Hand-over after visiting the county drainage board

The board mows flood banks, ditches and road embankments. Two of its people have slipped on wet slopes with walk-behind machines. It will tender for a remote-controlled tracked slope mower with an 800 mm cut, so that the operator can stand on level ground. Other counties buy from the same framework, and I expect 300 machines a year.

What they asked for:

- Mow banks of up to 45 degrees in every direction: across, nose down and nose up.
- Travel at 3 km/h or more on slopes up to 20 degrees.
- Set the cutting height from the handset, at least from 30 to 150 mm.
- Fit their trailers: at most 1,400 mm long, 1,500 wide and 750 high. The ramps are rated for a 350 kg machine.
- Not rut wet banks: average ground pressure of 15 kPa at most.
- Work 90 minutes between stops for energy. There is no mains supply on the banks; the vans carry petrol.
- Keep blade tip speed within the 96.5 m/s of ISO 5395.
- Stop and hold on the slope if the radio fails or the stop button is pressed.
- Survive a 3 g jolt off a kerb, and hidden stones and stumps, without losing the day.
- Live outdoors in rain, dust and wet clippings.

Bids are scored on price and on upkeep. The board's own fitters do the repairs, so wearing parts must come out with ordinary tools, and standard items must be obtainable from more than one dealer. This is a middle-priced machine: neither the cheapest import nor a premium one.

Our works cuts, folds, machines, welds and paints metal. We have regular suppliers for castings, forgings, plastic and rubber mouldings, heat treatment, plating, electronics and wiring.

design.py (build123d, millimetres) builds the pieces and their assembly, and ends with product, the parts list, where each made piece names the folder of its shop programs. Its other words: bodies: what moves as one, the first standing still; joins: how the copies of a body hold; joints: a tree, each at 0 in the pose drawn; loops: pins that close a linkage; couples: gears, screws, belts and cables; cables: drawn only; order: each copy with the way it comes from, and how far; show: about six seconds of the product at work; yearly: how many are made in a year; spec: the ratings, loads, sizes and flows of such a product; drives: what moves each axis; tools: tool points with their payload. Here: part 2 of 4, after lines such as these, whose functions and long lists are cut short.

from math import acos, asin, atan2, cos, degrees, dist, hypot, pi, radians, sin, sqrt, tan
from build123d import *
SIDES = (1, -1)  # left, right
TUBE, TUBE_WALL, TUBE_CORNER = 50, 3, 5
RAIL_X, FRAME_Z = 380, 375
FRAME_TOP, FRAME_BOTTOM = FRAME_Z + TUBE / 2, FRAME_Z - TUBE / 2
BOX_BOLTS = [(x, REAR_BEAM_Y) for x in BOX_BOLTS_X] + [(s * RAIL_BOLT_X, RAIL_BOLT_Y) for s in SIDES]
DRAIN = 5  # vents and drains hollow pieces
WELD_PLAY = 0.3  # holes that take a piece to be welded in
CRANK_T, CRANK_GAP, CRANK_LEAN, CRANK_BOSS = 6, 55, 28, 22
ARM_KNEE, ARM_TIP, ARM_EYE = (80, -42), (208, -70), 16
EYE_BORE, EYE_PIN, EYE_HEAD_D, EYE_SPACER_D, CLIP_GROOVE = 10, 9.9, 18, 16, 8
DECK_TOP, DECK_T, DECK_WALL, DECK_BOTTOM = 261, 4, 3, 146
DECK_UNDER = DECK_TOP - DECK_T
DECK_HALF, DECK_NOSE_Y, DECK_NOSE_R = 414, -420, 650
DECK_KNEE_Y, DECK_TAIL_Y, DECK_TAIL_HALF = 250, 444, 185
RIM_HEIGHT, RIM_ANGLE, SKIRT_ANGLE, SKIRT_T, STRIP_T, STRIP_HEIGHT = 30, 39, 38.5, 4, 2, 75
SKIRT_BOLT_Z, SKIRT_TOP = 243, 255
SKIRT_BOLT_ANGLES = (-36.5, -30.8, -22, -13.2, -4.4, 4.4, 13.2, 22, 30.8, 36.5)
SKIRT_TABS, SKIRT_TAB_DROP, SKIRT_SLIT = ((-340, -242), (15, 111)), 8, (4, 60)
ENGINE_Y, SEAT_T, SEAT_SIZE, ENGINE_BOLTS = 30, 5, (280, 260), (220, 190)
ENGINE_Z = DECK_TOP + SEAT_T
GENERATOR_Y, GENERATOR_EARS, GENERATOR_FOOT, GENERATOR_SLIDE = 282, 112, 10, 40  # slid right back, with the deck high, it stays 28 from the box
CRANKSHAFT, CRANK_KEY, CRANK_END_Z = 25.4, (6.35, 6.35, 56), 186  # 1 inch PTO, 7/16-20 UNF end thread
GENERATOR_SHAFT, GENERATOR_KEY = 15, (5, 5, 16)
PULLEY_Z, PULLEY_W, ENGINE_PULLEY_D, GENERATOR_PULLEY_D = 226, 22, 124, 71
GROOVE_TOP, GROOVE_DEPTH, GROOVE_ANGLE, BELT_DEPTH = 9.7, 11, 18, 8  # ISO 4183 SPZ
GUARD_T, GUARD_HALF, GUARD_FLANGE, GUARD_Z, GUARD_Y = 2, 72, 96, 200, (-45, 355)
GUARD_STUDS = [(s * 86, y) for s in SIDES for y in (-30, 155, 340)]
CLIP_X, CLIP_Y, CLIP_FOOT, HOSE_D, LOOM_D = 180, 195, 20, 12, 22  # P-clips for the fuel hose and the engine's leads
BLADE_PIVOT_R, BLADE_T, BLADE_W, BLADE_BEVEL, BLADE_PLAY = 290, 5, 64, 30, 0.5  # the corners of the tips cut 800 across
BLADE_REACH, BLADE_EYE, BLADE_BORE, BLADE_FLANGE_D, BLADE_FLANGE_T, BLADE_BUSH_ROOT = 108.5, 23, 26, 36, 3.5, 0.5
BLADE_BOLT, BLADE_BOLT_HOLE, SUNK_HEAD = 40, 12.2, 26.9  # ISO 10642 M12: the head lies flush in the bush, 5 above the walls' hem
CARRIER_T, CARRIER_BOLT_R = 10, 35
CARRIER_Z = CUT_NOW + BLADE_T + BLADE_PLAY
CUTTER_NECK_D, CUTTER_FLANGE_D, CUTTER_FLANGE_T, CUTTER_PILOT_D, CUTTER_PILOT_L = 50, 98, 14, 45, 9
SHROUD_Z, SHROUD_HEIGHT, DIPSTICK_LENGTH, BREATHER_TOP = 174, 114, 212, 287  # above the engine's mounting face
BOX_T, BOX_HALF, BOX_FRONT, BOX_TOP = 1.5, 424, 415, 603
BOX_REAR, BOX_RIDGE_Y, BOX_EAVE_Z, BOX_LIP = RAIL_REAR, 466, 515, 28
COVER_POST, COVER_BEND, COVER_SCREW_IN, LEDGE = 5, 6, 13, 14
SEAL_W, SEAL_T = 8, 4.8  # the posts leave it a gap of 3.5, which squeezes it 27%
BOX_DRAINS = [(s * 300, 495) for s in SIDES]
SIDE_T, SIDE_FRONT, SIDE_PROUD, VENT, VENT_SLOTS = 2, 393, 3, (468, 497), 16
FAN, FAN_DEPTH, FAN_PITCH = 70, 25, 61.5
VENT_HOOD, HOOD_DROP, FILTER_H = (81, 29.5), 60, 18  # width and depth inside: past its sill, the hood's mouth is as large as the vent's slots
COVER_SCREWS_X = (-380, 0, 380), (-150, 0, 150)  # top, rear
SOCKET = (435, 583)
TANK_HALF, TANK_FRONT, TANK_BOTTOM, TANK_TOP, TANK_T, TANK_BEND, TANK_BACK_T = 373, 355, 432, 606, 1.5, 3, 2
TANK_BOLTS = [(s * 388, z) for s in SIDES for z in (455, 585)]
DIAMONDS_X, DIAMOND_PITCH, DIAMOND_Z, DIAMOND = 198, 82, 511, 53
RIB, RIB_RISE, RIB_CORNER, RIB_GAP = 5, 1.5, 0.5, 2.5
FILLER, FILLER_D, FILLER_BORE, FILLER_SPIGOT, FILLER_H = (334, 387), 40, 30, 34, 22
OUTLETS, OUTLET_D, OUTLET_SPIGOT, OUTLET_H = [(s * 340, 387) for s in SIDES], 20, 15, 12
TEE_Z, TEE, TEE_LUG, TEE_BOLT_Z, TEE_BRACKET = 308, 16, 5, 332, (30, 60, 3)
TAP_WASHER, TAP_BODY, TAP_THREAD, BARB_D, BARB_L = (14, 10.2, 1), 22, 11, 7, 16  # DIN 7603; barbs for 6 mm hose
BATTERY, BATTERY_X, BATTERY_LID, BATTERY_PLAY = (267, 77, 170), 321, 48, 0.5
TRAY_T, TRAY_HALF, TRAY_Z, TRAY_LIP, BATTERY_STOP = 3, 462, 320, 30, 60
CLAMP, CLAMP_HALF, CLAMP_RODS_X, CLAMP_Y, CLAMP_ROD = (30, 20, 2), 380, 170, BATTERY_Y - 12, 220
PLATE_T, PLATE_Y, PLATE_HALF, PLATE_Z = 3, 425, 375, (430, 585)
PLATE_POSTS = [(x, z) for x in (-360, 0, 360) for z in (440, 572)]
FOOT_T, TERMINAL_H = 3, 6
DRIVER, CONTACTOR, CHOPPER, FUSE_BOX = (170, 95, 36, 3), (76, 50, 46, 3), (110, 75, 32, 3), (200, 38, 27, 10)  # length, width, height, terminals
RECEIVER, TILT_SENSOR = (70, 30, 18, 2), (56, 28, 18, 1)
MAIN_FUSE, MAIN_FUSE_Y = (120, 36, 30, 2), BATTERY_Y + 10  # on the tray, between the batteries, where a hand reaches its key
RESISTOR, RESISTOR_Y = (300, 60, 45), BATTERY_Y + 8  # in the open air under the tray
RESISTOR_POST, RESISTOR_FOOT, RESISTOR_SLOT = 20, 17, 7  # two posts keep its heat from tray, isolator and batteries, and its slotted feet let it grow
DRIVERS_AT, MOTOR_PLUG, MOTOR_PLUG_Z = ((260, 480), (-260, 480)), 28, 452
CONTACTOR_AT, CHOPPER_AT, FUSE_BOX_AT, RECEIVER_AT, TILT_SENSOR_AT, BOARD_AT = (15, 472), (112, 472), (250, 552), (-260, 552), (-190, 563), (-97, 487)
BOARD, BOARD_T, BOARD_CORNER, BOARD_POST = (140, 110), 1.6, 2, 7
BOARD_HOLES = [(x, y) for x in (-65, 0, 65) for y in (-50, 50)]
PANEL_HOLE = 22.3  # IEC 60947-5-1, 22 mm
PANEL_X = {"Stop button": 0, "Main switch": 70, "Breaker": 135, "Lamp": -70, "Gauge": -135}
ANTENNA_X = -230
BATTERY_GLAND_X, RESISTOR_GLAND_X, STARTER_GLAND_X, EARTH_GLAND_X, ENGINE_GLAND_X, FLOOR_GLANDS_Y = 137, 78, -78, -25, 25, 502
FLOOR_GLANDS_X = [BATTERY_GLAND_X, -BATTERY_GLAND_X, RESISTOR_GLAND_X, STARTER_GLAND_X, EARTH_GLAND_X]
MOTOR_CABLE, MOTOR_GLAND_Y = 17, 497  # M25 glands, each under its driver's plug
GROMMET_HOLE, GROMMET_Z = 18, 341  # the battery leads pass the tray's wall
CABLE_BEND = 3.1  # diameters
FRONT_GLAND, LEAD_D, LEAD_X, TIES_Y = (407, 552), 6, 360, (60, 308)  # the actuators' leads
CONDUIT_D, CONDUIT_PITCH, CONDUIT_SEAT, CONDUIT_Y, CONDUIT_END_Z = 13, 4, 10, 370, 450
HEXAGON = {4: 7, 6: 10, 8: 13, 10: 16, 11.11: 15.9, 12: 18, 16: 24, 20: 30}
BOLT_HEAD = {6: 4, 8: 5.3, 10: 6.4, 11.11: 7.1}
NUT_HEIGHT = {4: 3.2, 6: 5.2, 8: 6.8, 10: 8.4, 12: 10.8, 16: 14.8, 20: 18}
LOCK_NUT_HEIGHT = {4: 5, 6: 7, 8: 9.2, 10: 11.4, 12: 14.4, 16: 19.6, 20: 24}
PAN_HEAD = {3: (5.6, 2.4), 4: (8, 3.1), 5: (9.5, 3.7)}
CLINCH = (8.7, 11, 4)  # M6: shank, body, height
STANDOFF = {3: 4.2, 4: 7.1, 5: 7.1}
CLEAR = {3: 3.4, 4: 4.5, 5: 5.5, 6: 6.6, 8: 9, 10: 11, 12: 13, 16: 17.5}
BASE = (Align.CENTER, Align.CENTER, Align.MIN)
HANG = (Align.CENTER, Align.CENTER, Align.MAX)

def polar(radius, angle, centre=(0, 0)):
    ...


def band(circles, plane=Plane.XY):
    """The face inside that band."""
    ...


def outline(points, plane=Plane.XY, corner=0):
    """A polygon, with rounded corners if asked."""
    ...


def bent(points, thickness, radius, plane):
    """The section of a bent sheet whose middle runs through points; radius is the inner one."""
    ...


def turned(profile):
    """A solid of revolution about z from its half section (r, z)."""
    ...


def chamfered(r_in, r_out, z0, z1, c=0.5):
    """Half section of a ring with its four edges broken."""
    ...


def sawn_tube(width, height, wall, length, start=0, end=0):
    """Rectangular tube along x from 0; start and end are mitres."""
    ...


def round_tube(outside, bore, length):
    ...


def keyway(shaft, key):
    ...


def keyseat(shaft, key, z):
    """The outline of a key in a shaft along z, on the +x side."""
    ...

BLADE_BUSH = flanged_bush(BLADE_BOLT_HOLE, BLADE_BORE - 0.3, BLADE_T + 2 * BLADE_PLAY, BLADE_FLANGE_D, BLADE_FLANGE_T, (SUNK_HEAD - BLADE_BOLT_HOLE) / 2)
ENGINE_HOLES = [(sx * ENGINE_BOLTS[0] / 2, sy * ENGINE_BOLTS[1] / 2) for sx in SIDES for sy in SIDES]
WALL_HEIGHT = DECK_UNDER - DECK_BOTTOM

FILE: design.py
def nose_strip(radius, thickness, angle, bottom, top):
    """A strip that follows the deck's nose, with the skirt bolts' holes; the origin is the centre of the arc."""
    with BuildPart() as strip:
        section = outline([(radius - thickness, bottom), (radius, bottom), (radius, top), (radius - thickness, top)], Plane((0, 0, 0), x_dir=(*polar(1, -90 - angle), 0), z_dir=(*polar(1, 180 - angle), 0)))
        revolve(section, Axis.Z, 2 * angle)
        with Locations(*[Plane((*polar(radius, a - 90), SKIRT_BOLT_Z), z_dir=(*polar(1, a - 90), 0)) for a in SKIRT_BOLT_ANGLES]):
            Cylinder(CLEAR[8] / 2, 4 * thickness, mode=Mode.SUBTRACT)
    return strip.part


SKIRT_R = DECK_NOSE_R - DECK_WALL
SKIRT_TAB_ANGLES = [[degrees(asin(x / SKIRT_R)) for x in tab] for tab in SKIRT_TABS]


def make_front_rim():
    return nose_strip(DECK_NOSE_R, DECK_WALL, RIM_ANGLE, DECK_UNDER - RIM_HEIGHT, DECK_UNDER)


def make_skirt():
    """It has two longer tabs; a slit each side of the middle one lets the rubber give way to stalks."""
    edges = [-60, *[a for tab in SKIRT_TAB_ANGLES for a in tab], 60]
    with BuildPart() as skirt:
        add(nose_strip(SKIRT_R, SKIRT_T, SKIRT_ANGLE, DECK_BOTTOM - SKIRT_TAB_DROP, SKIRT_TOP))
        for start, end in zip(edges[::2], edges[1::2]):
            extrude(outline([(0, 0), polar(3 * SKIRT_R, start - 90), polar(3 * SKIRT_R, end - 90)]), DECK_BOTTOM, mode=Mode.SUBTRACT)
        with Locations(*[Location((*polar(SKIRT_R, a - 90), 0), a) for a in SKIRT_TAB_ANGLES[-1]]):
            Box(SKIRT_SLIT[0], 4 * SKIRT_T, DECK_BOTTOM + SKIRT_SLIT[1], align=BASE, mode=Mode.SUBTRACT)
    return skirt.part


def make_skirt_strip():  # backs the rubber so far down that its hem can't be pushed into the blades
    return nose_strip(SKIRT_R - SKIRT_T, STRIP_T, SKIRT_ANGLE, SKIRT_TOP - STRIP_HEIGHT, SKIRT_TOP)


def make_rear_rim():  # closes the tail as far down as the side walls; drawn in (x, z)
    with BuildPart() as rim:
        with BuildSketch():
            with Locations((0, DECK_BOTTOM)):
                Rectangle(2 * DECK_TAIL_HALF, WALL_HEIGHT, align=(Align.CENTER, Align.MIN))
        extrude(amount=DECK_WALL)
    return rim.part


def make_engine_seat():
    with BuildPart() as seat:
        with BuildSketch():
            RectangleRounded(*SEAT_SIZE, 30)
            Circle(30, mode=Mode.SUBTRACT)
            with Locations(*ENGINE_HOLES):
                Circle(CLEAR[8] / 2, mode=Mode.SUBTRACT)
        extrude(amount=SEAT_T)
    return seat.part


HANGER_Z = FRAME_Z + ARM_TIP[1]


def make_deck_lug():
    foot = DECK_TOP - HANGER_Z
    with BuildPart() as lug:
        extrude(band([(0, 0, 15), (-65, foot, 0), (-2, foot, 0)]), CRANK_T)
        Hole(CLEAR[8] / 2)
    return lug.part


def make_belt_guard():  # a tray whose folded ends keep clippings off the belt
    mid = GUARD_T / 2
    front, rear = GUARD_Y[0] - 3 * mid, GUARD_Y[1] + 3 * mid
    left = [(GUARD_HALF - mid, GUARD_Z + mid), (GUARD_HALF - mid, DECK_UNDER - mid), (GUARD_FLANGE, DECK_UNDER - mid)]
    with BuildPart() as guard:
        extrude(bent([(-x, z) for x, z in left[::-1]] + left, GUARD_T, GUARD_T, Plane.XZ.offset(-sum(GUARD_Y) / 2)), (GUARD_Y[1] - GUARD_Y[0]) / 2, both=True)
        extrude(bent([(front, DECK_UNDER - 1), (front, GUARD_Z + mid), (rear, GUARD_Z + mid), (rear, DECK_UNDER - 1)], GUARD_T, GUARD_T, Plane.YZ), GUARD_HALF - 3 * GUARD_T, both=True)
        with Locations((0, ENGINE_Y, GUARD_Z)):
            Hole(CUTTER_NECK_D / 2 + 4)
        with Locations(*[(x, y, DECK_UNDER) for x, y in GUARD_STUDS]):
            Hole(CLEAR[6] / 2)
    return guard.part


def groove_half(depth):
    return GROOVE_TOP / 2 - depth * tan(radians(GROOVE_ANGLE))


def pulley_section(outside, bore):
    r, mid = outside / 2, PULLEY_W / 2
    groove = [(r, mid - groove_half(0)), (r - GROOVE_DEPTH, mid - groove_half(GROOVE_DEPTH)), (r - GROOVE_DEPTH, mid + groove_half(GROOVE_DEPTH)), (r, mid + groove_half(0))]
    ring = chamfered(bore / 2, r, 0, PULLEY_W)
    return ring[:3] + groove + ring[3:]


def pulley(outside, bore, key):
    with BuildPart() as wheel:
        revolve(outline(pulley_section(outside, bore), Plane.XZ), Axis.Z)
        extrude(keyway(bore, key), 100, mode=Mode.SUBTRACT)
    return wheel.part


def make_engine_pulley():
    return pulley(ENGINE_PULLEY_D, CRANKSHAFT, CRANK_KEY)


def make_generator_pulley():
    return pulley(GENERATOR_PULLEY_D, GENERATOR_SHAFT, GENERATOR_KEY)


def make_belt():
    run = lambda depth: [(0, ENGINE_Y, ENGINE_PULLEY_D / 2 - depth), (0, GENERATOR_Y, GENERATOR_PULLEY_D / 2 - depth)]
    with BuildPart() as belt:
        extrude(band(run(0)), groove_half(0), both=True)
        extrude(band(run(BELT_DEPTH)), GROOVE_TOP, both=True, mode=Mode.SUBTRACT)
        for s in SIDES:
            loft([band(run(BELT_DEPTH), Plane.XY.offset(s * groove_half(BELT_DEPTH))), band(run(-1), Plane.XY.offset(s * groove_half(-1)))], ruled=True, mode=Mode.SUBTRACT)
    return belt.part


CUTTER_HUB_H = PULLEY_Z - CARRIER_Z - CARRIER_T
CUTTER_HUB = [(CRANKSHAFT / 2 + 0.5, -CUTTER_PILOT_L), (CUTTER_PILOT_D / 2 - 0.5, -CUTTER_PILOT_L), (CUTTER_PILOT_D / 2, 0.5 - CUTTER_PILOT_L), (CUTTER_PILOT_D / 2, 0),
              (CUTTER_FLANGE_D / 2, 0), (CUTTER_FLANGE_D / 2, CUTTER_FLANGE_T), (CUTTER_NECK_D / 2 + 2, CUTTER_FLANGE_T), (CUTTER_NECK_D / 2, CUTTER_FLANGE_T + 2),
              (CUTTER_NECK_D / 2, CUTTER_HUB_H - 0.5), (CUTTER_NECK_D / 2 - 0.5, CUTTER_HUB_H), (CRANKSHAFT / 2 + 0.5, CUTTER_HUB_H), (CRANKSHAFT / 2, CUTTER_HUB_H - 0.5),
              (CRANKSHAFT / 2, 0.5 - CUTTER_PILOT_L)]


def make_cutter_hub():
    with BuildPart() as hub:
        revolve(outline(CUTTER_HUB, Plane.XZ), Axis.Z)
        extrude(keyway(CRANKSHAFT, CRANK_KEY), 100, mode=Mode.SUBTRACT)
        with PolarLocations(CARRIER_BOLT_R, 4, 45):
            Hole(10 / 2)  # M10
    return hub.part


def make_blade_carrier():
    end = BLADE_PIVOT_R + 26
    back = [(end, 26), (215, 26), (80, 58), (-40, 50), (-150, 14), (-end, 26)]
    with BuildPart() as carrier:
        with BuildSketch() as face:
            add(outline(back + [(-x, -y) for x, y in back]))
            fillet([v for v in face.vertices() if abs(v.X) < end - 1], 200)
            fillet([v for v in face.vertices() if abs(v.X) > end - 1], 22)
        extrude(amount=CARRIER_T)
        Hole(CUTTER_PILOT_D / 2 + 0.15)
        with PolarLocations(CARRIER_BOLT_R, 4, 45):
            Hole(CLEAR[10] / 2)
        with PolarLocations(BLADE_PIVOT_R, 2):
            Hole(12 / 2)  # M12
    return carrier.part


def blade_outline():
    half = BLADE_W / 2
    with BuildSketch() as sketch:
        add(band([(0, 0, BLADE_EYE), (25, -BLADE_EYE, 0), (38, -half, 0), (BLADE_REACH, -half, 0), (BLADE_REACH, half, 0), (38, half, 0), (25, BLADE_EYE, 0)]))
        Circle(BLADE_BORE / 2, mode=Mode.SUBTRACT)
    return sketch.sketch


def make_blade():
    run = BLADE_T / tan(radians(BLADE_BEVEL))
    with BuildPart() as blade:
        extrude(blade_outline(), BLADE_T)
        for s in SIDES:  # both edges cut, so that a worn blade can be turned over
            extrude(outline([(s * BLADE_W / 2, 0), (s * BLADE_W / 2, BLADE_T), (s * (BLADE_W / 2 - run), BLADE_T)], Plane.YZ), BLADE_REACH, mode=Mode.SUBTRACT)
    return blade.part


def make_blade_bush():  # the blade swings on it with 0.3 of play, so it stays as hardened; the root is rounded for the quench
    with BuildPart() as bush:
        add(turned(BLADE_BUSH))
        fillet(bush.edges().filter_by(GeomType.CIRCLE).filter_by_position(Axis.Z, 0, 0).sort_by(SortBy.RADIUS)[0], BLADE_BUSH_ROOT)
    return bush.part


# ---- Engine: the origin is on its crankshaft, in its mounting face

CYLINDER_X, CYLINDER_Z, HEAD_Y = 30, 116, -278
CRANK_WEB, FLYWHEEL_R = 30, 85
STARTER_AT, CLEANER_KNOB, BREATHER_AT, HANDLE_AT = (-153, -58), (180, -228), (208, 56), (-228, 60)
SHROUD_BOLTS, SHROUD_FOOT = ((-150, 43), (150, 43), (-143, -120)), 8
SCREEN_R, SCREEN_H, SCREEN_POSTS = 116, 25, (90, 230, 310)
DIPSTICK = Plane((116, 75, 40), z_dir=(0.25, 0, 1))
PUMP, PUMP_AT = 48, (142, -20, 112)
PUMP_INLET, PUMP_OUTLET = [Plane(Vector(PUMP_AT) + Vector(way) * PUMP / 2, z_dir=way) for way in ((0, 0, -1), (0, -1, 0))]
CARBURETTOR_INLET = Plane((191, -248, 124), z_dir=(1, 0, 0))
CRANK_KEY_Z = (PULLEY_Z + PULLEY_W + CRANK_END_Z) / 2 - ENGINE_Z


def make_engine_block():
    with BuildPart() as block:
        with BuildSketch():
            RectangleRounded(260, 250, 40)
        extrude(amount=52)
        fillet(block.edges().group_by(Axis.Z)[-1], 8)
        Cylinder(120, SHROUD_Z, align=BASE)
        with Locations((CYLINDER_X, -170, CYLINDER_Z)):
            Cylinder(48, 140, rotation=(90, 0, 0))
        with BuildSketch(*[Plane.XZ.offset(y) for y in range(130, 230, 12)]):  # cooling fins
            with Locations((CYLINDER_X, CYLINDER_Z)):
                RectangleRounded(140, 112, 16)
        extrude(amount=4)
        with BuildSketch(Plane.XZ.offset(236)):  # head
            with Locations((CYLINDER_X, CYLINDER_Z)):
                RectangleRounded(150, 112, 14)
        extrude(amount=-HEAD_Y - 236)
        with Locations(DIPSTICK):
            Cylinder(10, DIPSTICK_LENGTH, align=BASE)
        with Locations((*BREATHER_AT, 14)):
            Cylinder(12, BREATHER_TOP - 14, align=BASE)
        with Locations((165, BREATHER_AT[1], 28)):
            Cylinder(9, 90, rotation=(0, 90, 0))
        Cylinder(17.53, SHROUD_Z, align=BASE, mode=Mode.SUBTRACT)  # main bearings and oil seal
        with Locations((0, 0, CYLINDER_Z)):
            Cylinder(70, 2 * CRANK_WEB + 0.4, mode=Mode.SUBTRACT)  # crankcase
        with Locations(*ENGINE_HOLES):
            Cylinder(8 / 2, 24, align=BASE, mode=Mode.SUBTRACT)  # M8
    return block.part


def make_crankshaft():
    shoulder, end, r = PULLEY_Z + PULLEY_W - ENGINE_Z, CRANK_END_Z - ENGINE_Z, CRANKSHAFT / 2 - 0.015
    with BuildPart() as shaft:
        revolve(outline([(0, end + 38), (11.11 / 2, end + 38), (11.11 / 2, end), (r - 0.8, end), (r, end + 0.8), (r, shoulder), (17.5, shoulder), (17.5, SHROUD_Z + 8),
                         (FLYWHEEL_R, SHROUD_Z + 8), (FLYWHEEL_R, SHROUD_Z + 30), (0, SHROUD_Z + 30)], Plane.XZ), Axis.Z)
        with Locations((0, 0, CYLINDER_Z)):  # webs and crank pin
            Cylinder(55, 2 * CRANK_WEB)
            Cylinder(56, 28, mode=Mode.SUBTRACT)
            with Locations((0, -34)):
                Cylinder(19, 28)
        extrude(keyseat(CRANKSHAFT, CRANK_KEY, CRANK_KEY_Z), CRANK_KEY[1], mode=Mode.SUBTRACT)
    return shaft.part


def hood(front, run, height, half, edge):
    """A moulded hump on the shroud's floor: a quarter ellipse of that run at the nose, its long edges rounded."""
    rear = -20
    with BuildPart() as hump:
        with BuildSketch(Plane.YZ):
            with Locations((front + run, SHROUD_Z)):
                Ellipse(run, height)
                Rectangle(run, height, align=(Align.MAX, Align.MIN), mode=Mode.INTERSECT)
                Rectangle(rear - front - run, height, align=(Align.MIN, Align.MIN))
        extrude(amount=half, both=True)
        fillet([e for e in hump.edges() if abs(e.center().X) > half - 1 and e.center().Z > SHROUD_Z + 1 and e.center().Y < rear - 1], edge)
    return hump.part


def domed(radius, height, edge):
    with BuildPart() as drum:
        Cylinder(radius, height, align=BASE)
        fillet(drum.edges().sort_by(Axis.Z)[-1], edge)
    return drum.part


def starter_hump():
    with BuildPart() as hump:
        revolve(outline([(0, 0), (38, 0), (38, 48), (18, 76), (0, 76)], Plane.XZ), Axis.Z)
        fillet([e for e in hump.edges().filter_by(GeomType.CIRCLE) if e.center().Z > 1], 12)
    return hump.part


def make_engine_shroud():
    nose, run, spine, flute, panel = -296, 135, 104, 1.2, 66
    with BuildPart() as shroud:
        for y, radius in ((0, 148), (40, 140)):  # the fan's scroll swells toward the rear
            with Locations((0, y, SHROUD_Z)):
                add(domed(radius, 83, 28))
        add(hood(nose + 7, run - 20, 85, 135, 38))
        add(hood(nose, run, spine, 100, 22))
        with Locations((0, 0, SHROUD_Z + SHROUD_HEIGHT)):
            Cone(134, 121, 40, align=HANG)
            Cylinder(SCREEN_R + 11, 4, align=HANG)  # lip under the screen
        with Locations((*STARTER_AT, SHROUD_Z)):
            add(starter_hump())
        with Locations(*[(*at, SHROUD_Z) for at in SHROUD_BOLTS]):
            Cylinder(11, SHROUD_FOOT, align=BASE)
        with Locations((0, 0, SHROUD_Z)):  # room for flywheel and fan
            Cylinder(111, SHROUD_HEIGHT, align=BASE, mode=Mode.SUBTRACT)
        for places, half, first, last in ((range(-panel, panel + 1, 22), 0.8, 128, 175), ((0,), panel, 100, 126)):  # flutes down the nose, and the sunk panel above them
            with BuildSketch(*[Plane.YZ.offset(x) for x in places]):
                with Locations((nose + run, SHROUD_Z)):
                    Polygon((0, 0), polar(2 * run, first), polar(2 * run, last), align=None)
                    Ellipse(run - flute, spine - flute, mode=Mode.SUBTRACT)
            extrude(amount=half, both=True, mode=Mode.SUBTRACT)
    return shroud.part


def make_shroud_bolt():
    with BuildPart() as bolt:
        Cylinder(6.5, 1.5, align=BASE)
        add(hexagon(HEXAGON[6], 7))
    return bolt.part


def make_intake_screen():
    with BuildPart() as screen:
        add(domed(SCREEN_R, SCREEN_H, 3))
        Cylinder(SCREEN_R - 5, SCREEN_H - 4, align=BASE, mode=Mode.SUBTRACT)
        with Locations((0, 0, 12)):
            with PolarLocations(SCREEN_R - 2, 72):
                Box(12, 5, 16, mode=Mode.SUBTRACT)
        with BuildSketch():
            for r in range(106, 30, -12):
                Circle(r)
                Circle(r - 6, mode=Mode.SUBTRACT)
            with PolarLocations(0, 6):
                Rectangle(240, 5, mode=Mode.SUBTRACT)
        extrude(amount=30, mode=Mode.SUBTRACT)
        with Locations(*[Location(polar(SCREEN_R, a), a) for a in SCREEN_POSTS]):  # three posts, each screwed down by its foot
            Box(7, 19, SCREEN_H - 1, align=BASE)
            with Locations((7, 0)):
                Box(10, 19, 3, align=BASE)
                with Locations((1, 0, 3)):
                    Cylinder(3.5, 3, align=BASE)
    return screen.part


def make_valve_cover():
    with BuildPart() as cover:
        with BuildSketch(Plane.XZ):
            Rectangle(108, 90)
            chamfer(vertices(), 10)
        extrude(amount=31)
        chamfer(cover.edges().group_by(Axis.Y)[0], 7)
        with BuildSketch(Plane.XZ):
            RectangleRounded(130, 110, 9)
        extrude(amount=5)
        with BuildSketch(Plane.XZ):
            with GridLocations(114, 94, 2, 2):
                RegularPolygon(5, 6, major_radius=False)
        extrude(amount=11)
    return cover.part


CLEANER_X = 189
CLEANER_DOME = ((0, -279, -65, 51), (30, -277, -65, 51), (55, -262, -67, 48), (74, -222, -73, 41), (86, -178, -90, 26))  # height, front, rear, half width
CLEANER_TRAY = ((-24, -272, -72, 45), (-4, -275, -69, 48))


def cleaner_skin(rows):
    with BuildPart() as skin:
        for z, front, rear, half in rows:
            with BuildSketch(Plane((CLEANER_X, (front + rear) / 2, SHROUD_Z + z))):
                RectangleRounded(2 * half, rear - front, 0.8 * half)
        loft()
    return skin.part


def make_air_cleaner():
    (_, front, rear, half), crown = CLEANER_DOME[0], CLEANER_DOME[-1]
    with BuildPart() as cleaner:
        add(cleaner_skin(CLEANER_DOME))
        add(cleaner_skin([(z, front - 1.5, rear + 1.5, half + 1.5) for z in (-4, 0)]))  # seam
        add(cleaner_skin(CLEANER_TRAY))
        with Locations((*CLEANER_KNOB, SHROUD_Z + 52)):  # wing screw on its tower, in a scoop for the fingers
            Cone(25, 36, 40, align=BASE, mode=Mode.SUBTRACT)
            Cone(22, 18, 36, align=BASE)
            with Locations((0, 0, 36)):
                Cylinder(14, 7, align=BASE)
                Box(26, 9, 16, align=BASE)
        with Locations((CLEANER_X, (crown[1] + crown[2]) / 2, SHROUD_Z + crown[0])):
            with GridLocations(0, 16, 1, 4):
                Box(30, 5, 3, mode=Mode.SUBTRACT)
    return cleaner.part


def make_carburettor():
    with BuildPart() as carburettor:
        with Locations((165, -248, 124)):
            Box(52, 44, 52)
        fillet(carburettor.edges().filter_by(Axis.Z), 8)
        with Locations((165, -248, 98)):
            Cylinder(26, 44, align=HANG)  # float bowl
        fillet(carburettor.edges().sort_by(Axis.Z)[0], 8)
        with BuildSketch(Plane.YZ.offset(CYLINDER_X + 75)):  # inlet stub
            with Locations((-254, 124)):
                Circle(15)
        extrude(amount=40)
        with BuildSketch(Plane.YZ.offset(CYLINDER_X + 82)):  # heat shield
            with Locations((-258, 120)):
                RectangleRounded(64, 100, 8)
        extrude(amount=2)
        with Locations((165, -248, 98)):  # the bowl's rim
            Cylinder(29, 4, align=HANG)
        with Locations(Plane((165, -270, 124), x_dir=(1, 0, 0), z_dir=(0, -1, 0))):  # mixture screws, and the choke's lever
            with GridLocations(22, 0, 2, 1):
                Cylinder(4.5, 7, align=BASE)
            with Locations((0, 14)):
                Box(40, 4, 5, align=BASE)
        with Locations(CARBURETTOR_INLET):
            Cylinder(BARB_D / 2, BARB_L, align=BASE)
    return carburettor.part


def make_fuel_pump():  # worked by the crankcase's pulses, it lifts the petrol from the tee
    with BuildPart() as pump:
        with BuildSketch(Plane.YZ.offset(PUMP_AT[0] + 12)):
            with Locations(PUMP_AT[1:]):
                RectangleRounded(PUMP, PUMP, 12)
        extrude(amount=-50)
        with Locations(PUMP_INLET, PUMP_OUTLET):
            Cylinder(BARB_D / 2, BARB_L, align=BASE)
        Cylinder(120, SHROUD_Z, align=BASE, mode=Mode.SUBTRACT)
    return pump.part


MUFFLER_AT, MUFFLER = (-165, -214, 108), (140, 128, 128)
TAIL_PIPE_AT, TAIL_PIPE_DROP = (-161, -276, 54), 10


def make_muffler():
    with BuildPart() as muffler:
        with Locations(MUFFLER_AT):
            Box(*MUFFLER)
        fillet(muffler.edges(), 26)
        with BuildSketch(Plane.YZ.offset(MUFFLER_AT[0])):  # seam of the two pressings
            with Locations(MUFFLER_AT[1:]):
                RectangleRounded(MUFFLER[1] + 8, MUFFLER[2] + 8, 30)
        extrude(amount=2, both=True)
        with BuildSketch(*[Plane.XZ.offset(dy - MUFFLER_AT[1]) for dy in (-27, -9, 9, 27)]):  # pressed ribs
            with Locations(MUFFLER_AT[::2]):
                RectangleRounded(MUFFLER[0] + 4, MUFFLER[2] + 4, 28)
        extrude(amount=3.5, both=True)
        with BuildSketch(Plane.YZ.offset(CYLINDER_X - 75)):  # header pipe
            with Locations((-254, CYLINDER_Z)):
                Circle(15)
        extrude(amount=-70)
        with Locations(Plane(TAIL_PIPE_AT, z_dir=(0, *polar(1, 180 + TAIL_PIPE_DROP)))):  # the tail pipe blows ahead under the front beam, away from fuel, leads and motors
            Cylinder(13, 36)
            Cylinder(11, 36, mode=Mode.SUBTRACT)
    return muffler.part


def guard_wire(*points):
    with BuildPart() as wire_:
        with BuildLine() as path:
            FilletPolyline(*points, radius=18)
        with BuildSketch(Plane(points[0], z_dir=Vector(points[1]) - Vector(points[0]))):
            Circle(2)
        sweep(path=path.wire())
    return wire_.part


def make_muffler_guard():
    side, front, top = -254, -298, 186
    with BuildPart() as guard:
        for z in (24, 68, 112, 152):
            add(guard_wire((-90, front, z), (side, front, z), (side, -146, z)))
        for x in (-180, -218):
            add(guard_wire((x, front - 3, 16), (x, front - 3, top), (x, -146, top)))
        for y in (-262, -214, -166):
            add(guard_wire((side - 3, y, 16), (side - 3, y, top - 3), (-160, y, top - 3)))
        add(guard_wire((-142, front - 3, 16), (-142, front - 3, top), (-98, front - 3, top), (-98, front - 3, 16)))
        with Locations((side, MUFFLER_AT[1] - 18, 112)):  # foot on the muffler, and its screw
            Box(MUFFLER_AT[0] - MUFFLER[0] / 2 - side, 10, 12, align=(Align.MIN, Align.CENTER, Align.CENTER))
            Cylinder(4.5, 12, rotation=(0, 90, 0))
    return guard.part


def make_starter_motor():
    with BuildPart() as starter:
        with Locations((*STARTER_AT, SHROUD_Z)):
            Cylinder(32, 115, align=HANG)
        fillet(starter.edges().sort_by(Axis.Z)[0], 6)
        with Locations((STARTER_AT[0] - 14, STARTER_AT[1] + 40, 110)):  # solenoid
            Cylinder(17, 55)
    return starter.part


def make_starter_handle():
    x, y = HANDLE_AT
    with BuildPart() as handle:
        with Locations((x + 55, y, SHROUD_Z)):
            Box(150, 26, 10, align=HANG)
        extrude(outline([(x - 20, SHROUD_Z - 2), (x + 52, SHROUD_Z - 2), (x + 30, SHROUD_Z + 32), (x - 20, SHROUD_Z + 26)], Plane.XZ.offset(-y), 1.5), 9, both=True)
        with Locations((x, y, SHROUD_Z + 20)):
            Cone(8, 5, 56, align=BASE)
        extrude(band([(x - 21, SHROUD_Z + 78, 7), (x + 21, SHROUD_Z + 78, 7)], Plane.XZ.offset(-y)), 8, both=True)
        Cylinder(120, 2 * SHROUD_Z, mode=Mode.SUBTRACT)
    return handle.part


def fluted_cap(diameter, height):
    with BuildPart() as cap:
        Cylinder(diameter / 2, height, align=BASE)
        fillet(cap.edges().sort_by(Axis.Z)[-1], 4)
        with PolarLocations(diameter / 2 + 1, 8):
            Cylinder(3, height, align=BASE, mode=Mode.SUBTRACT)
    return cap.part


def make_dipstick_cap():
    return fluted_cap(36, 24)


def make_breather_cap():
    return fluted_cap(30, 30)


def make_breather_clip():
    """A band round the tube, with the wire ear that opens it."""
    with BuildPart() as clip:
        with Locations((0, 0, -12)):
            add(round_tube(27, 24, 8))
        with BuildSketch(Plane.XZ):
            with Locations((18, -22)):
                SlotOverall(36, 11, rotation=90)
                SlotOverall(32, 7, rotation=90, mode=Mode.SUBTRACT)
        extrude(amount=1, both=True)
    return clip.part


# ---- Generator: the origin is on its shaft, in its mounting face

GENERATOR_KEY_Z = PULLEY_Z + PULLEY_W / 2 - DECK_TOP
GENERATOR_SEAT = PULLEY_Z + 1 - DECK_TOP
GENERATOR_END = GENERATOR_SEAT - 20


def make_generator_stator():
    with BuildPart() as stator:
        Cylinder(75, 125, align=BASE)
        fillet(stator.edges().sort_by(Axis.Z)[-1], 12)
        extrude(band([(-GENERATOR_EARS, 0, 16), (0, -70, 8), (GENERATOR_EARS, 0, 16), (0, 70, 8)]), GENERATOR_FOOT)
        with Locations((0, 0, 125)):
            with PolarLocations(42, 16):  # its fan draws air in over the rectifier, and blows it out above the foot
                Box(34, 6, 8, mode=Mode.SUBTRACT)
        with Locations((0, 0, 30)):
            with PolarLocations(75, 20):
                Box(10, 12, 20, mode=Mode.SUBTRACT)
        with PolarLocations(GENERATOR_EARS, 2):
            Hole(CLEAR[10] / 2)
        Cylinder(11.03, 112, align=BASE, mode=Mode.SUBTRACT)
        with Locations((0, 0, 20)):
            Cylinder(45, 75, align=BASE, mode=Mode.SUBTRACT)
    return stator.part


def make_generator_rotor():
    shoulder, r = PULLEY_Z + PULLEY_W - DECK_TOP, GENERATOR_SHAFT / 2 - 0.01
    with BuildPart() as rotor:
        revolve(outline([(0, GENERATOR_END), (6, GENERATOR_END), (6, GENERATOR_SEAT), (r, GENERATOR_SEAT), (r, shoulder), (11, shoulder), (11, 20.2), (44.5, 20.2),
                         (44.5, 94.8), (11, 94.8), (11, 110), (0, 110)], Plane.XZ), Axis.Z)
        extrude(keyseat(GENERATOR_SHAFT, GENERATOR_KEY, GENERATOR_KEY_Z), GENERATOR_KEY[1], mode=Mode.SUBTRACT)
    return rotor.part


# ======================================================================== Control box, tank and batteries

def facing(point, way, x_dir=None):
    """A place whose z axis points that way."""
    return Location(Plane(point, x_dir=x_dir or ((0, 1, 0) if abs(way[0]) > 0.9 else (1, 0, 0)), z_dir=way))


UP, DOWN, FORE, AFT = (0, 0, 1), (0, 0, -1), (0, -1, 0), (0, 1, 0)
SLOPE = degrees(atan2(BOX_TOP - BOX_EAVE_Z, BOX_REAR - BOX_RIDGE_Y))
PANEL_WAY = (0, sin(radians(SLOPE)), cos(radians(SLOPE)))


def on_panel(x, depth=0):
    """A place on the cover's sloping face."""
    return facing((x, (BOX_RIDGE_Y + BOX_REAR) / 2, (BOX_TOP + BOX_EAVE_Z) / 2), PANEL_WAY) * Pos(0, 0, -depth)


def on_plate(x, z, height=0):
    """A place on the inner plate."""
    return facing((x, PLATE_Y + PLATE_T + height, z), AFT, (-1, 0, 0))


def cover_screws(depth=0):
    """Depth is from the cover's outer face."""
    top, rear = COVER_SCREWS_X
    return [facing((x, BOX_FRONT + COVER_SCREW_IN, BOX_TOP - depth), UP) for x in top] + [facing((x, BOX_REAR - depth, FRAME_TOP + COVER_SCREW_IN), AFT) for x in rear]


def under_cover(depth, front, bottom):
    """A line in (y, z) that follows the cover at that depth."""
    ridge, eave = depth * tan(radians(SLOPE / 2)), depth * tan(radians(45 - SLOPE / 2))
    return [(front, BOX_TOP - depth), (BOX_RIDGE_Y - ridge, BOX_TOP - depth), (BOX_REAR - depth, BOX_EAVE_Z - eave), (BOX_REAR - depth, bottom)]


LIP_DEPTH = COVER_POST + BOX_T / 2


def make_box_body():
    mid, lip_z, lip_y = BOX_T / 2, BOX_TOP - LIP_DEPTH, BOX_REAR - LIP_DEPTH
    section = [(BOX_FRONT + BOX_LIP, lip_z), (BOX_FRONT + mid, lip_z), (BOX_FRONT + mid, FRAME_TOP + mid), (lip_y, FRAME_TOP + mid), (lip_y, FRAME_TOP + BOX_LIP)]
    front = [(TANK_BOLTS, CLINCH[0]), (PLATE_POSTS, STANDOFF[5]), ([(s * FRONT_GLAND[0], FRONT_GLAND[1]) for s in SIDES], 12.3)]
    floor = [(BOX_BOLTS, CLEAR[8]), ([(x, FLOOR_GLANDS_Y) for x in FLOOR_GLANDS_X], 20.3), ([(ENGINE_GLAND_X, FLOOR_GLANDS_Y)], 12.3),
             ([(x, MOTOR_GLAND_Y) for x, _ in DRIVERS_AT], 25.3), (BOX_DRAINS, DRAIN)]
    with BuildPart() as body:
        extrude(bent(section, BOX_T, BOX_T, Plane.YZ), BOX_HALF, both=True)
        for places, d in front:
            with Locations(*[facing((x, BOX_FRONT, z), FORE) for x, z in places]):
                Hole(d / 2, 2 * BOX_T)
        for places, d in floor:
            with Locations(*[(x, y, FRAME_TOP) for x, y in places]):
                Hole(d / 2, 2 * BOX_T)
        with Locations(*cover_screws(LIP_DEPTH)):
            Hole(STANDOFF[5] / 2, BOX_T)
    return body.part


def make_seal_ledge():  # carries the seal from lip to lip
    with BuildPart() as ledge:
        extrude(bent(under_cover(LIP_DEPTH, BOX_FRONT + BOX_LIP, FRAME_TOP + BOX_LIP), BOX_T, BOX_T, Plane.YZ), LEDGE / 2, both=True)
    return ledge.part


def make_cover_seal():
    """One loop of foam tape inside the screws, at its free thickness."""
    depth, window = COVER_POST - SEAL_T / 2, BOX_HALF - LEDGE
    with BuildPart() as seal:
        extrude(bent(under_cover(depth, BOX_FRONT + BOX_LIP - SEAL_W, FRAME_TOP + BOX_LIP - SEAL_W), SEAL_T, 2 * BOX_T, Plane.YZ), window + SEAL_W, both=True)
        with Locations((0, BOX_FRONT + BOX_LIP, FRAME_TOP + BOX_LIP)):
            Box(2 * window, BOX_HALF, BOX_HALF, align=(Align.CENTER, Align.MIN, Align.MIN), mode=Mode.SUBTRACT)
    return seal.part


def make_box_cover():
    with BuildPart() as cover:
        extrude(bent(under_cover(BOX_T / 2, BOX_FRONT + 1, FRAME_TOP + 3), BOX_T, COVER_BEND, Plane.YZ), BOX_HALF - 1, both=True)
        with Locations(*cover_screws()):
            Hole(CLEAR[5] / 2, 2 * BOX_T)
        with Locations(*[on_panel(x) for x in PANEL_X.values()]):
            Hole(PANEL_HOLE / 2, 2 * BOX_T)
        with Locations(on_panel(ANTENNA_X)):
            Hole(12.3 / 2, 2 * BOX_T)
    return cover.part


FAN_STUDS = [(VENT[0] + sy * FAN_PITCH / 2, VENT[1] + sz * FAN_PITCH / 2) for sy in SIDES for sz in SIDES]


def box_side(holes):
    """Drawn in (y, z), with its sunflower vent."""
    top, rear = BOX_TOP + SIDE_PROUD, BOX_REAR + SIDE_PROUD
    with BuildPart() as side:
        with BuildSketch():
            add(outline([(SIDE_FRONT, FRAME_TOP), (rear, FRAME_TOP), (rear, BOX_EAVE_Z + 1), (BOX_RIDGE_Y + 2, top), (SIDE_FRONT, top)], corner=3))
            with Locations(VENT):
                with PolarLocations(0, VENT_SLOTS):
                    add(band([(12, 0, 1.2), (34, 0, 3.8)]), mode=Mode.SUBTRACT)
            for place, d in holes:
                with Locations(place):
                    Circle(d / 2, mode=Mode.SUBTRACT)
        extrude(amount=SIDE_T)
    return side.part


def make_left_box_side():
    return box_side([(SOCKET, 12.3)] + [(place, 4) for place in FAN_STUDS])


def make_right_box_side():
    return box_side([])


def make_vent_hood():
    """A folded strip with its roof welded in, and a sill that closes the mouth round the filter; the origin is the vent's centre, on the box's side."""
    width, depth = VENT_HOOD
    half, front, top = (width + BOX_T) / 2, depth + BOX_T / 2, width / 2 + BOX_T
    with BuildPart() as hood_:
        extrude(bent([(-half, 0), (-half, front), (half, front), (half, 0)], BOX_T, BOX_T, Plane.XZ.offset((HOOD_DROP - top) / 2)), (HOOD_DROP + top) / 2, both=True)
        with Locations((0, top, 0)):
            Box(width, BOX_T, depth, align=(Align.CENTER, Align.MAX, Align.MIN))
        with Locations((0, -HOOD_DROP, 0)):
            Box(width, FILTER_H, BOX_T, align=(Align.CENTER, Align.MIN, Align.MIN))
    return hood_.part


def make_vent_filter():  # fills the hood's mouth, below the slots; drawn as squeezed
    with BuildPart() as pad:
        with BuildSketch(Plane.XZ.offset(HOOD_DROP - FILTER_H)):
            with Locations((0, BOX_T)):
                RectangleRounded(VENT_HOOD[0], VENT_HOOD[1] - BOX_T, BOX_T, align=(Align.CENTER, Align.MIN))
        extrude(amount=FILTER_H)
    return pad.part


def foot_holes(size):
    """Two screw holes in the feet of an electrical unit."""
    return [(s * (size[0] / 2 - 6), 0) for s in SIDES]


UNITS = [*[(at, DRIVER) for at in DRIVERS_AT], (CONTACTOR_AT, CONTACTOR), (CHOPPER_AT, CHOPPER), (FUSE_BOX_AT, FUSE_BOX), (RECEIVER_AT, RECEIVER), (TILT_SENSOR_AT, TILT_SENSOR)]

UNIT_STUDS = [(x + dx, z + dz) for (x, z), size in UNITS for dx, dz in foot_holes(size)]
TRAY_STUDS = [(x, MAIN_FUSE_Y) for x, _ in foot_holes(MAIN_FUSE)]
TRAY_POSTS = [(x, RESISTOR_Y) for x, _ in foot_holes(RESISTOR)]
BOARD_POSTS = [(BOARD_AT[0] + x, BOARD_AT[1] + z) for x, z in BOARD_HOLES]


def make_inner_plate():
    with BuildPart() as plate:
        extrude(outline([(-PLATE_HALF, PLATE_Z[0]), (PLATE_HALF, PLATE_Z[0]), (PLATE_HALF, PLATE_Z[1]), (-PLATE_HALF, PLATE_Z[1])], corner=5), PLATE_T)
        for places, d in ((PLATE_POSTS, CLEAR[5]), (UNIT_STUDS, 4), (BOARD_POSTS, STANDOFF[3])):
            with Locations(*places):
                Hole(d / 2)
    return plate.part


def make_control_board():
    with BuildPart() as board:
        with BuildSketch():
            RectangleRounded(*BOARD, BOARD_CORNER)
            with Locations(*BOARD_HOLES):
                Circle(3.2 / 2, mode=Mode.SUBTRACT)
        extrude(amount=BOARD_T)
    return board.part


def terminals(size):
    """Where a unit's studs or sockets stand along its face."""
    length, count = size[0], size[3]
    return [(length - 42) * (i - (count - 1) / 2) / max(count - 1, 1) for i in range(count)]


def electrical_unit(size, fins=0, studs=False):
    """A case on two feet, with keyed sockets or terminal studs along its face and cooling fins each side of them."""
    length, width, height, _ = size
    with BuildPart() as unit:
        Box(length - 26, width, height - TERMINAL_H, align=BASE)
        fillet(unit.edges().filter_by(Axis.Z), 3)
        Box(length, width - 8, FOOT_T, align=BASE)
        with Locations((0, 0, height - TERMINAL_H)):
            for fin in range(fins):
                with GridLocations(0, width - 12 - 18 * fin, 1, 2):
                    Box(length - 34, 2.5, TERMINAL_H, align=BASE)
            with Locations(*[(x, 0) for x in terminals(size)]):
                if studs:
                    Cylinder(3, TERMINAL_H, align=BASE)
                else:
                    Box(14, 13, TERMINAL_H, align=BASE)
                    Box(3, 9, TERMINAL_H, align=(Align.CENTER, Align.MIN, Align.MIN))
        with Locations(*foot_holes(size)):
            Hole(CLEAR[4] / 2)
    return unit.part


def make_motor_driver():
    """With the angled plug of its motor's cable, which looks down."""
    with BuildPart() as driver:
        add(electrical_unit(DRIVER, fins=4))
        with Locations((0, MOTOR_PLUG_Z - DRIVERS_AT[0][1])):
            Box(MOTOR_PLUG, MOTOR_PLUG, MOTOR_GLAND_Y + MOTOR_PLUG / 2 - PLATE_Y - PLATE_T, align=BASE)
    return driver.part


def make_contactor():
    return electrical_unit(CONTACTOR, studs=True)


def make_brake_chopper():
    return electrical_unit(CHOPPER, fins=3)


def make_brake_resistor():
    length, width, height = RESISTOR
    with BuildPart() as resistor:
        Box(length - 2 * RESISTOR_FOOT, width, height, align=BASE)
        Box(length, width - 8, FOOT_T, align=BASE)
        with Locations((0, 0, height)):
            with GridLocations(0, 8, 1, 7):
                Box(length, 4, 10, mode=Mode.SUBTRACT)
        with BuildSketch():
            with Locations(*foot_holes(RESISTOR)):
                SlotOverall(RESISTOR_SLOT, CLEAR[4])
        extrude(amount=FOOT_T, mode=Mode.SUBTRACT)
    return resistor.part


def make_fuse_box():
    return electrical_unit(FUSE_BOX, studs=True)


def make_main_fuse():
    """With the isolator's key between its terminals."""
    with BuildPart() as fuse:
        add(electrical_unit(MAIN_FUSE))
        with Locations((0, 0, MAIN_FUSE[2] - TERMINAL_H)):
            Cylinder(12, 14, align=BASE)
            Box(36, 7, 32, align=BASE)
    return fuse.part


def make_tilt_sensor():
    return electrical_unit(TILT_SENSOR)


def make_receiver():
    return electrical_unit(RECEIVER)


def make_fan():
    with BuildPart() as fan:
        with BuildSketch():
            RectangleRounded(FAN, FAN, 4)
            Circle(FAN / 2 - 2, mode=Mode.SUBTRACT)
            with GridLocations(FAN_PITCH, FAN_PITCH, 2, 2):
                Circle(CLEAR[4] / 2, mode=Mode.SUBTRACT)
        extrude(amount=FAN_DEPTH)
        with Locations((0, 0, 3)):
            Cylinder(16, FAN_DEPTH - 3, align=BASE)
        with Locations((0, 0, FAN_DEPTH)):
            with PolarLocations(24.5, 4):
                Box(19, 4, 3, align=HANG)
        with Locations((0, 0, 12)):
            with PolarLocations(23, 7):
                Box(16, 16, 1.2, rotation=(40, 0, 0))
    return fan.part


PANEL_BARREL = 34


def panel_device(head):
    """A 22 mm panel device from the half section of its head."""
    return turned([(0, -PANEL_BARREL), (11, -PANEL_BARREL), (11, 0), *head])


def make_stop_button():
    return panel_device([(15, 0), (15, 10), (9, 10), (9, 16), (20, 16), (20, 22), (14, 28), (0, 30)])


def make_main_switch():
    with BuildPart() as switch:
        add(panel_device([(15, 0), (15, 8), (0, 8)]))
        extrude(band([(-11, 0, 3), (11, 0, 3)]), 24)
    return switch.part


def make_breaker():
    return panel_device([(14, 0), (14, 4), (8, 4), (8, 10), (0, 10)])


def make_lamp():
    return panel_device([(14, 0), (14, 4), (11, 10), (0, 12)])


def make_gauge():
    return panel_device([(15, 0), (15, 11), (14, 12), (0, 12)])


def make_antenna():
    return turned([(0, -12), (6, -12), (6, 0), (23, 0), (23, 8), (18, 15), (0, 16)])


def make_charge_socket():
    with BuildPart() as socket:
        with BuildSketch():
            RectangleRounded(18, 26, 3)
        extrude(amount=11)
        Cylinder(6, 14, align=HANG)
        with Locations((0, 0, 11)):
            Box(9, 16, 14, mode=Mode.SUBTRACT)  # XT60
    return socket.part


TANK_BACK_Y = BOX_FRONT - TANK_BACK_T


def diamond_ribs():
    """The ribs of the two chains of three diamonds, as (x, z, angle, length). Each stops short of the next, and of a rib that it passes under."""
    side, crossing = DIAMOND * sqrt(2), DIAMOND_PITCH / sqrt(2)
    reach, short = RIB / 2, RIB / 2 + RIB_GAP
    for s, n, corner in [(s, n, corner) for s in SIDES for n in (-1, 0, 1) for corner in range(0, 360, 90)]:
        start = polar(DIAMOND, corner, (s * DIAMONDS_X + n * DIAMOND_PITCH, DIAMOND_Z))
        under = (corner == 90 and n > -1) or (corner == 270 and n < 1)
        for a, b in ((-reach, crossing - short), (crossing + short, side - short)) if under else ((-reach, side - short),):
            yield *polar((a + b) / 2, corner + 135, start), (corner + 135) % 180, round(b - a, 1)


def make_tank_shell():
    mid = TANK_T / 2
    section = [(TANK_BACK_Y, TANK_TOP - mid), (TANK_FRONT + mid, TANK_TOP - mid), (TANK_FRONT + mid, TANK_BOTTOM + mid), (TANK_BACK_Y, TANK_BOTTOM + mid)]
    with BuildPart() as shell:
        extrude(bent(section, TANK_T, TANK_BEND, Plane.YZ), TANK_HALF, both=True)
        for y, mode in ((TANK_FRONT, Mode.ADD), (TANK_FRONT + TANK_T, Mode.SUBTRACT)):  # embossed ribs; they part where they meet
            with BuildSketch(Plane.XZ.offset(-y)):
                for x, z, angle, length in diamond_ribs():
                    with Locations((x, z)):
                        RectangleRounded(length, RIB, RIB_CORNER + RIB_RISE, rotation=angle)
            extrude(amount=RIB_RISE, taper=45, mode=mode)
        with Locations((*FILLER, TANK_TOP)):
            Hole((FILLER_SPIGOT + WELD_PLAY) / 2, 2 * TANK_T)
        with Locations(*[(*at, TANK_BOTTOM) for at in OUTLETS]):
            Hole((OUTLET_SPIGOT + WELD_PLAY) / 2, 2 * TANK_T)
    return shell.part


def make_tank_end():
    with BuildPart() as end:
        with BuildSketch() as face:
            add(outline([(TANK_FRONT, TANK_BOTTOM), (TANK_BACK_Y, TANK_BOTTOM), (TANK_BACK_Y, TANK_TOP), (TANK_FRONT, TANK_TOP)]))
            fillet(face.vertices().group_by(Axis.X)[0], TANK_BEND + TANK_T)
        extrude(amount=TANK_T)
    return end.part


def make_tank_back():
    half = TANK_HALF + TANK_T
    with BuildPart() as back:
        with BuildSketch():
            add(outline([(-half, TANK_BOTTOM), (half, TANK_BOTTOM), (half, TANK_TOP), (-half, TANK_TOP)]))
            for x, z in TANK_BOLTS:
                add(band([(x * 0.9, z, 11), (x, z, 11)]))
            with Locations(*TANK_BOLTS):
                Circle(CLEAR[6] / 2, mode=Mode.SUBTRACT)
        extrude(amount=TANK_BACK_T)
    return back.part


FILLER_THREAD = 12
FILLER_NECK = [(FILLER_BORE / 2, -TANK_T), (FILLER_SPIGOT / 2, -TANK_T), (FILLER_SPIGOT / 2, 0), (FILLER_D / 2, 0), (FILLER_D / 2, FILLER_H - FILLER_THREAD - 3),
               (FILLER_D / 2 - 1.2, FILLER_H - FILLER_THREAD - 3), (FILLER_D / 2 - 1.2, FILLER_H - FILLER_THREAD), (FILLER_D / 2, FILLER_H - FILLER_THREAD),
               (FILLER_D / 2, FILLER_H - 1.2), (FILLER_D / 2 - 1.2, FILLER_H), (FILLER_BORE / 2, FILLER_H)]
TANK_OUTLET = [(5, -TANK_T), (OUTLET_SPIGOT / 2, -TANK_T), (OUTLET_SPIGOT / 2, 0), (OUTLET_D / 2, 0), (OUTLET_D / 2, OUTLET_H - 0.5), (OUTLET_D / 2 - 0.5, OUTLET_H), (5, OUTLET_H)]


def make_filler_neck():  # M40 x 1.5
    return turned(FILLER_NECK)


def make_tank_outlet():  # M10 x 1
    return turned(TANK_OUTLET)


def make_fuel_cap():
    with BuildPart() as cap:
        with Locations((0, 0, -FILLER_THREAD - 2)):
            Cylinder(27, FILLER_THREAD + 5, align=BASE)
            with PolarLocations(29, 10):
                Cylinder(4, FILLER_THREAD + 5, align=BASE, mode=Mode.SUBTRACT)
        Cylinder(FILLER_D / 2, 20, align=HANG, mode=Mode.SUBTRACT)
    return cap.part


def make_cap_flap():
    return turned([(0, 3), (30, 3), (30, 7), (24, 10), (13, 11), (12, 13), (0, 13)])


def make_cap_keys():
    """Two keys on a ring that hangs on the cap; drawn in (x, z)."""
    with BuildPart() as keys:
        with BuildSketch():
            Circle(11)
            Circle(9.5, mode=Mode.SUBTRACT)
            with PolarLocations(17, 2, 228, 92):
                Circle(8)
                Rectangle(32, 7, align=(Align.MIN, Align.CENTER))
        extrude(amount=2)
        with Locations((0, 10, 2)):
            Box(2, 5, 8, align=HANG)
    return keys.part


def make_fuel_tap():
    with BuildPart() as tap:
        with BuildSketch():
            RegularPolygon(8.5, 6, major_radius=False)
        extrude(amount=TAP_BODY)
        Cylinder(10 / 2, TAP_THREAD, align=HANG)
        with Locations((0, 0, TAP_BODY)):
            Cylinder(BARB_D / 2, BARB_L, align=BASE)
        with Locations(Plane((0, 0, TAP_BODY / 2), x_dir=(1, 0, 0), z_dir=(0, 1, 0))):  # plug and lever, standing open
            Cylinder(6, 13, align=BASE)
            Box(3, 18, 24, align=BASE)
        Hole(2.5)
    return tap.part


TEE_WAYS = ((1, 0, 0), (-1, 0, 0), AFT)  # from the two taps, and to the pump


def make_fuel_tee():
    with BuildPart() as tee:
        Box(TEE, TEE, TEE)
        with BuildSketch(Plane.XZ.offset(-TEE / 2)):
            add(band([(-TEE / 2, 0, 0), (TEE / 2, 0, 0), (0, TEE_BOLT_Z - TEE_Z, TEE / 2)]))
            with Locations((0, TEE_BOLT_Z - TEE_Z)):
                Circle(CLEAR[6] / 2, mode=Mode.SUBTRACT)
        extrude(amount=TEE_LUG)
        with Locations(*[facing((0, 0, 0), way) for way in TEE_WAYS]):
            Cylinder(BARB_D / 2, TEE / 2 + BARB_L, align=BASE)
            Cylinder(2.5, TEE / 2 + BARB_L, align=BASE, mode=Mode.SUBTRACT)
    return tee.part


def make_tee_bracket():  # hangs from the rear beam; drawn in (x, z)
    width, height, thickness = TEE_BRACKET
    with BuildPart() as bracket:
        with BuildSketch():
            with Locations((0, TEE_BOLT_Z - 12)):
                RectangleRounded(width, height, 4, align=(Align.CENTER, Align.MIN))
        extrude(amount=thickness)
        with Locations((0, TEE_BOLT_Z)):
            Hole(CLEAR[6] / 2)
    return bracket.part


def make_battery_case():
    length, width, height = BATTERY
    with BuildPart() as case:
        with BuildSketch():
            RectangleRounded(length - 3, width - 3, 5)
        extrude(amount=height - BATTERY_LID)
        with GridLocations(0, 24, 1, 3):  # ribs
            Box(length, 5, height - BATTERY_LID, align=BASE)
        with GridLocations(30, 0, 9, 1):
            Box(5, width, height - BATTERY_LID, align=BASE)
        extrude(outline([(-width / 2, 0), (width / 2, 0), (width / 2, height), (-width / 2, height)], Plane.YZ, 4), length, both=True, mode=Mode.INTERSECT)
    return case.part


TERMINAL = (50, 24)


def make_battery_lid():
    length, width, height = BATTERY
    with BuildPart() as lid:
        with BuildSketch(Plane.XY.offset(height - BATTERY_LID)):
            RectangleRounded(length + 2, width, 7)
        extrude(amount=BATTERY_LID)
        chamfer(lid.edges().group_by(Axis.Z)[-1], 6)
        with Locations((0, 0, height - BATTERY_LID)):
            with GridLocations(length - 40, width, 2, 2):  # finger grips
                Box(22, 3, 24, align=BASE, mode=Mode.SUBTRACT)
        with Locations((0, 0, height - BATTERY_LID + 12)):  # studs for a carrying strap
            Cylinder(4.5, length + 8, rotation=(0, 90, 0))
        with Locations(*[(s * TERMINAL[0], TERMINAL[1], height) for s in SIDES]):  # terminal posts
            Cylinder(5, 6, align=BASE)
    return lid.part


def make_terminal_boot():
    """A rubber cap over a post and its lug, open toward the lead at -x."""
    with BuildPart() as boot:
        Cylinder(9, 13, align=BASE)
        fillet(boot.edges().sort_by(Axis.Z)[-1], 3)
        Cylinder(4.8, 6, align=BASE, mode=Mode.SUBTRACT)  # stretched 4% over the post
        with Locations((-5, 0, 5.5)):
            Cylinder(5.2, 10, rotation=(0, 90, 0), mode=Mode.SUBTRACT)
    return boot.part


def make_battery_clamp():
    with BuildPart() as clamp:
        add(sawn_tube(*CLAMP, 2 * CLAMP_HALF))
        with Locations(*[(CLAMP_HALF + s * CLAMP_RODS_X, 0, CLAMP[1] / 2) for s in SIDES]):
            Hole(CLEAR[8] / 2)
    return clamp.part


# ======================================================================== Standard parts

def hexagon(flats, height):
    """A hexagon head or nut on z = 0, with its corners chamfered."""
    corner = flats / sqrt(3)
    drop = (corner - flats / 2) * 0.8
    with BuildPart() as head:
        with BuildSketch():
            RegularPolygon(corner, 6)
        extrude(amount=height)
        revolve(outline([(0, 0), (flats / 2 - 0.05, 0), (corner + 0.1, drop), (corner + 0.1, height - drop), (flats / 2 - 0.05, height), (0, height)], Plane.XZ), Axis.Z, mode=Mode.INTERSECT)
    return head.part


def make_bolt(d, length):
    with BuildPart() as bolt:
        add(hexagon(HEXAGON[d], BOLT_HEAD[d]))
        Cylinder(d / 2, length, align=HANG)
    return bolt.part


def make_blade_bolt():
    with BuildPart() as bolt:
        Cone(6, SUNK_HEAD / 2, SUNK_HEAD / 2 - 6, align=HANG)
        Cylinder(6, BLADE_BOLT, align=HANG)
        with BuildSketch():
            RegularPolygon(4, 6, major_radius=False)
        extrude(amount=-4.3, mode=Mode.SUBTRACT)
    return bolt.part


def make_nut(d, flats=None, height=None):
    with BuildPart() as nut:
        add(hexagon(flats or HEXAGON[d], height or NUT_HEIGHT[d]))
        Hole(d / 2)
    return nut.part


def make_lock_nut(d):
    with BuildPart() as nut:
        add(hexagon(HEXAGON[d], NUT_HEIGHT[d]))
        with Locations((0, 0, NUT_HEIGHT[d])):
            Cone(0.47 * HEXAGON[d], 0.42 * HEXAGON[d], LOCK_NUT_HEIGHT[d] - NUT_HEIGHT[d], align=BASE)
        Hole(d / 2)
    return nut.part


def make_pan_screw(d, length):
    across, height = PAN_HEAD[d]
    with BuildPart() as screw:
        Cylinder(across / 2, height, align=BASE)
        fillet(screw.edges().sort_by(Axis.Z)[-1], height / 2)
        Cylinder(d / 2, length, align=HANG)
        with Locations((0, 0, height)):
            with PolarLocations(0, 2, 0, 180):
                Box(0.9 * d, 0.2 * d, height, mode=Mode.SUBTRACT)
    return screw.part


CLIP_BAND = 2


def make_p_clip(d):
    """A lined band round a cable along y."""
    with BuildPart() as clip:
        with BuildSketch(Plane.XZ):
            with Locations((-CLIP_FOOT, d / 2 + CLIP_BAND)):
                Circle(d / 2 + CLIP_BAND)
                Circle(d / 2, mode=Mode.SUBTRACT)
        extrude(amount=7.5, both=True)
        extrude(band([(0, 0, 7), (2 - CLIP_FOOT, 7, 0), (2 - CLIP_FOOT, -7, 0)]), CLIP_BAND)
        Hole(6.4 / 2)
    return clip.part


def make_cable_tie():
    """Round a rail and the actuator's lead."""
    inset = TUBE / 2 - TUBE_CORNER
    corners = [(RAIL_X + sx * inset, FRAME_Z + sz * inset, TUBE_CORNER) for sx, sz in ((-1, 1), (-1, -1), (1, -1), (1, 1))] + [(LEAD_X, FRAME_TOP + LEAD_D / 2, LEAD_D / 2)]
    with BuildPart() as tie:
        extrude(band([(x, z, r + 1.2) for x, z, r in corners]), 4.8)
        with Locations((RAIL_X, FRAME_BOTTOM, 2.4)):
            Box(7, 6, 8, align=(Align.CENTER, Align.MAX, Align.CENTER))
        extrude(band(corners), 10, both=True, mode=Mode.SUBTRACT)
    return tie.part


def make_conduit():
    """The corrugated sleeve of an actuator's lead. It leaves its gland along z, and hangs toward -y."""
    reach = BOX_FRONT - CONDUIT_Y
    with BuildPart() as conduit:
        with BuildLine() as way:
            FilletPolyline((0, 0, CONDUIT_SEAT), (0, 0, reach), (0, CONDUIT_END_Z - FRONT_GLAND[1], reach), radius=CABLE_BEND * LEAD_D)
        with BuildSketch(Plane.XY.offset(CONDUIT_SEAT)):
            Circle(CONDUIT_D / 2 - 1.2)
            Circle(CONDUIT_D / 2 - 2.5, mode=Mode.SUBTRACT)
        path = way.wire()
        sweep(path=path)
        with Locations(*[path ^ (along / path.length) for along in range(1, int(path.length) - 2, CONDUIT_PITCH)]):
            add(round_tube(CONDUIT_D, CONDUIT_D - 4, CONDUIT_PITCH / 2))
    return conduit.part


def make_conduit_gland():  # its socket grips the conduit's first ribs
    with BuildPart() as gland:
        add(hexagon(17, 4.5))
        revolve(outline([(0, -8), (6, -8), (6, 4.5), (8.4, 4.5), (8.4, 21), (7.4, 22), (0, 22)], Plane.XZ), Axis.Z)
        with Locations((0, 0, 22)):
            CounterBoreHole(4, CONDUIT_D / 2 - 0.02, 22 - CONDUIT_SEAT)
    return gland.part


def make_grommet():
    r = GROMMET_HOLE / 2
    return turned([(6, -3), (r - 1, -3), (r + 1, 0), (r, 0), (r, TRAY_T), (r + 2, TRAY_T), (r + 2, TRAY_T + 2), (6, TRAY_T + 2)])


def make_rod(d, length):
    with BuildPart() as rod:
        Cylinder(d / 2, length, align=HANG)
    return rod.part


def make_key(key):
    with BuildPart() as piece:
        with BuildSketch():
            SlotOverall(key[2], key[0])
        extrude(amount=key[1])
    return piece.part


def make_clip():
    with BuildPart() as clip:
        with BuildSketch():
            Circle(8)
            Circle(CLIP_GROOVE / 2, mode=Mode.SUBTRACT)
            Polygon((0, -3.2), (9, -3.2), (9, 3.2), (0, 3.2), align=None, mode=Mode.SUBTRACT)
        extrude(amount=1)
    return clip.part


def make_clinch_nut():
    shank, body, height = CLINCH
    return turned([(3, -0.9), (shank / 2, -0.9), (shank / 2, 0), (body / 2, 0), (body / 2, height), (3, height)])


GLAND = {12: (15, 22, 7), 20: (24, 28, 13), 25: (30, 32, 18)}  # flats, height, bore


def make_gland(d):
    flats, height, bore = GLAND[d]
    with BuildPart() as gland:
        add(hexagon(flats, 4.5))
        revolve(outline([(0, -8), (d / 2, -8), (d / 2, 5.5), (0.56 * flats, 5.5), (0.56 * flats, height - 5), (d / 2, height), (0, height)], Plane.XZ), Axis.Z)
        Hole(bore / 2)
    return gland.part


# ======================================================================== Places

def out(s):
    return (s, 0, 0)
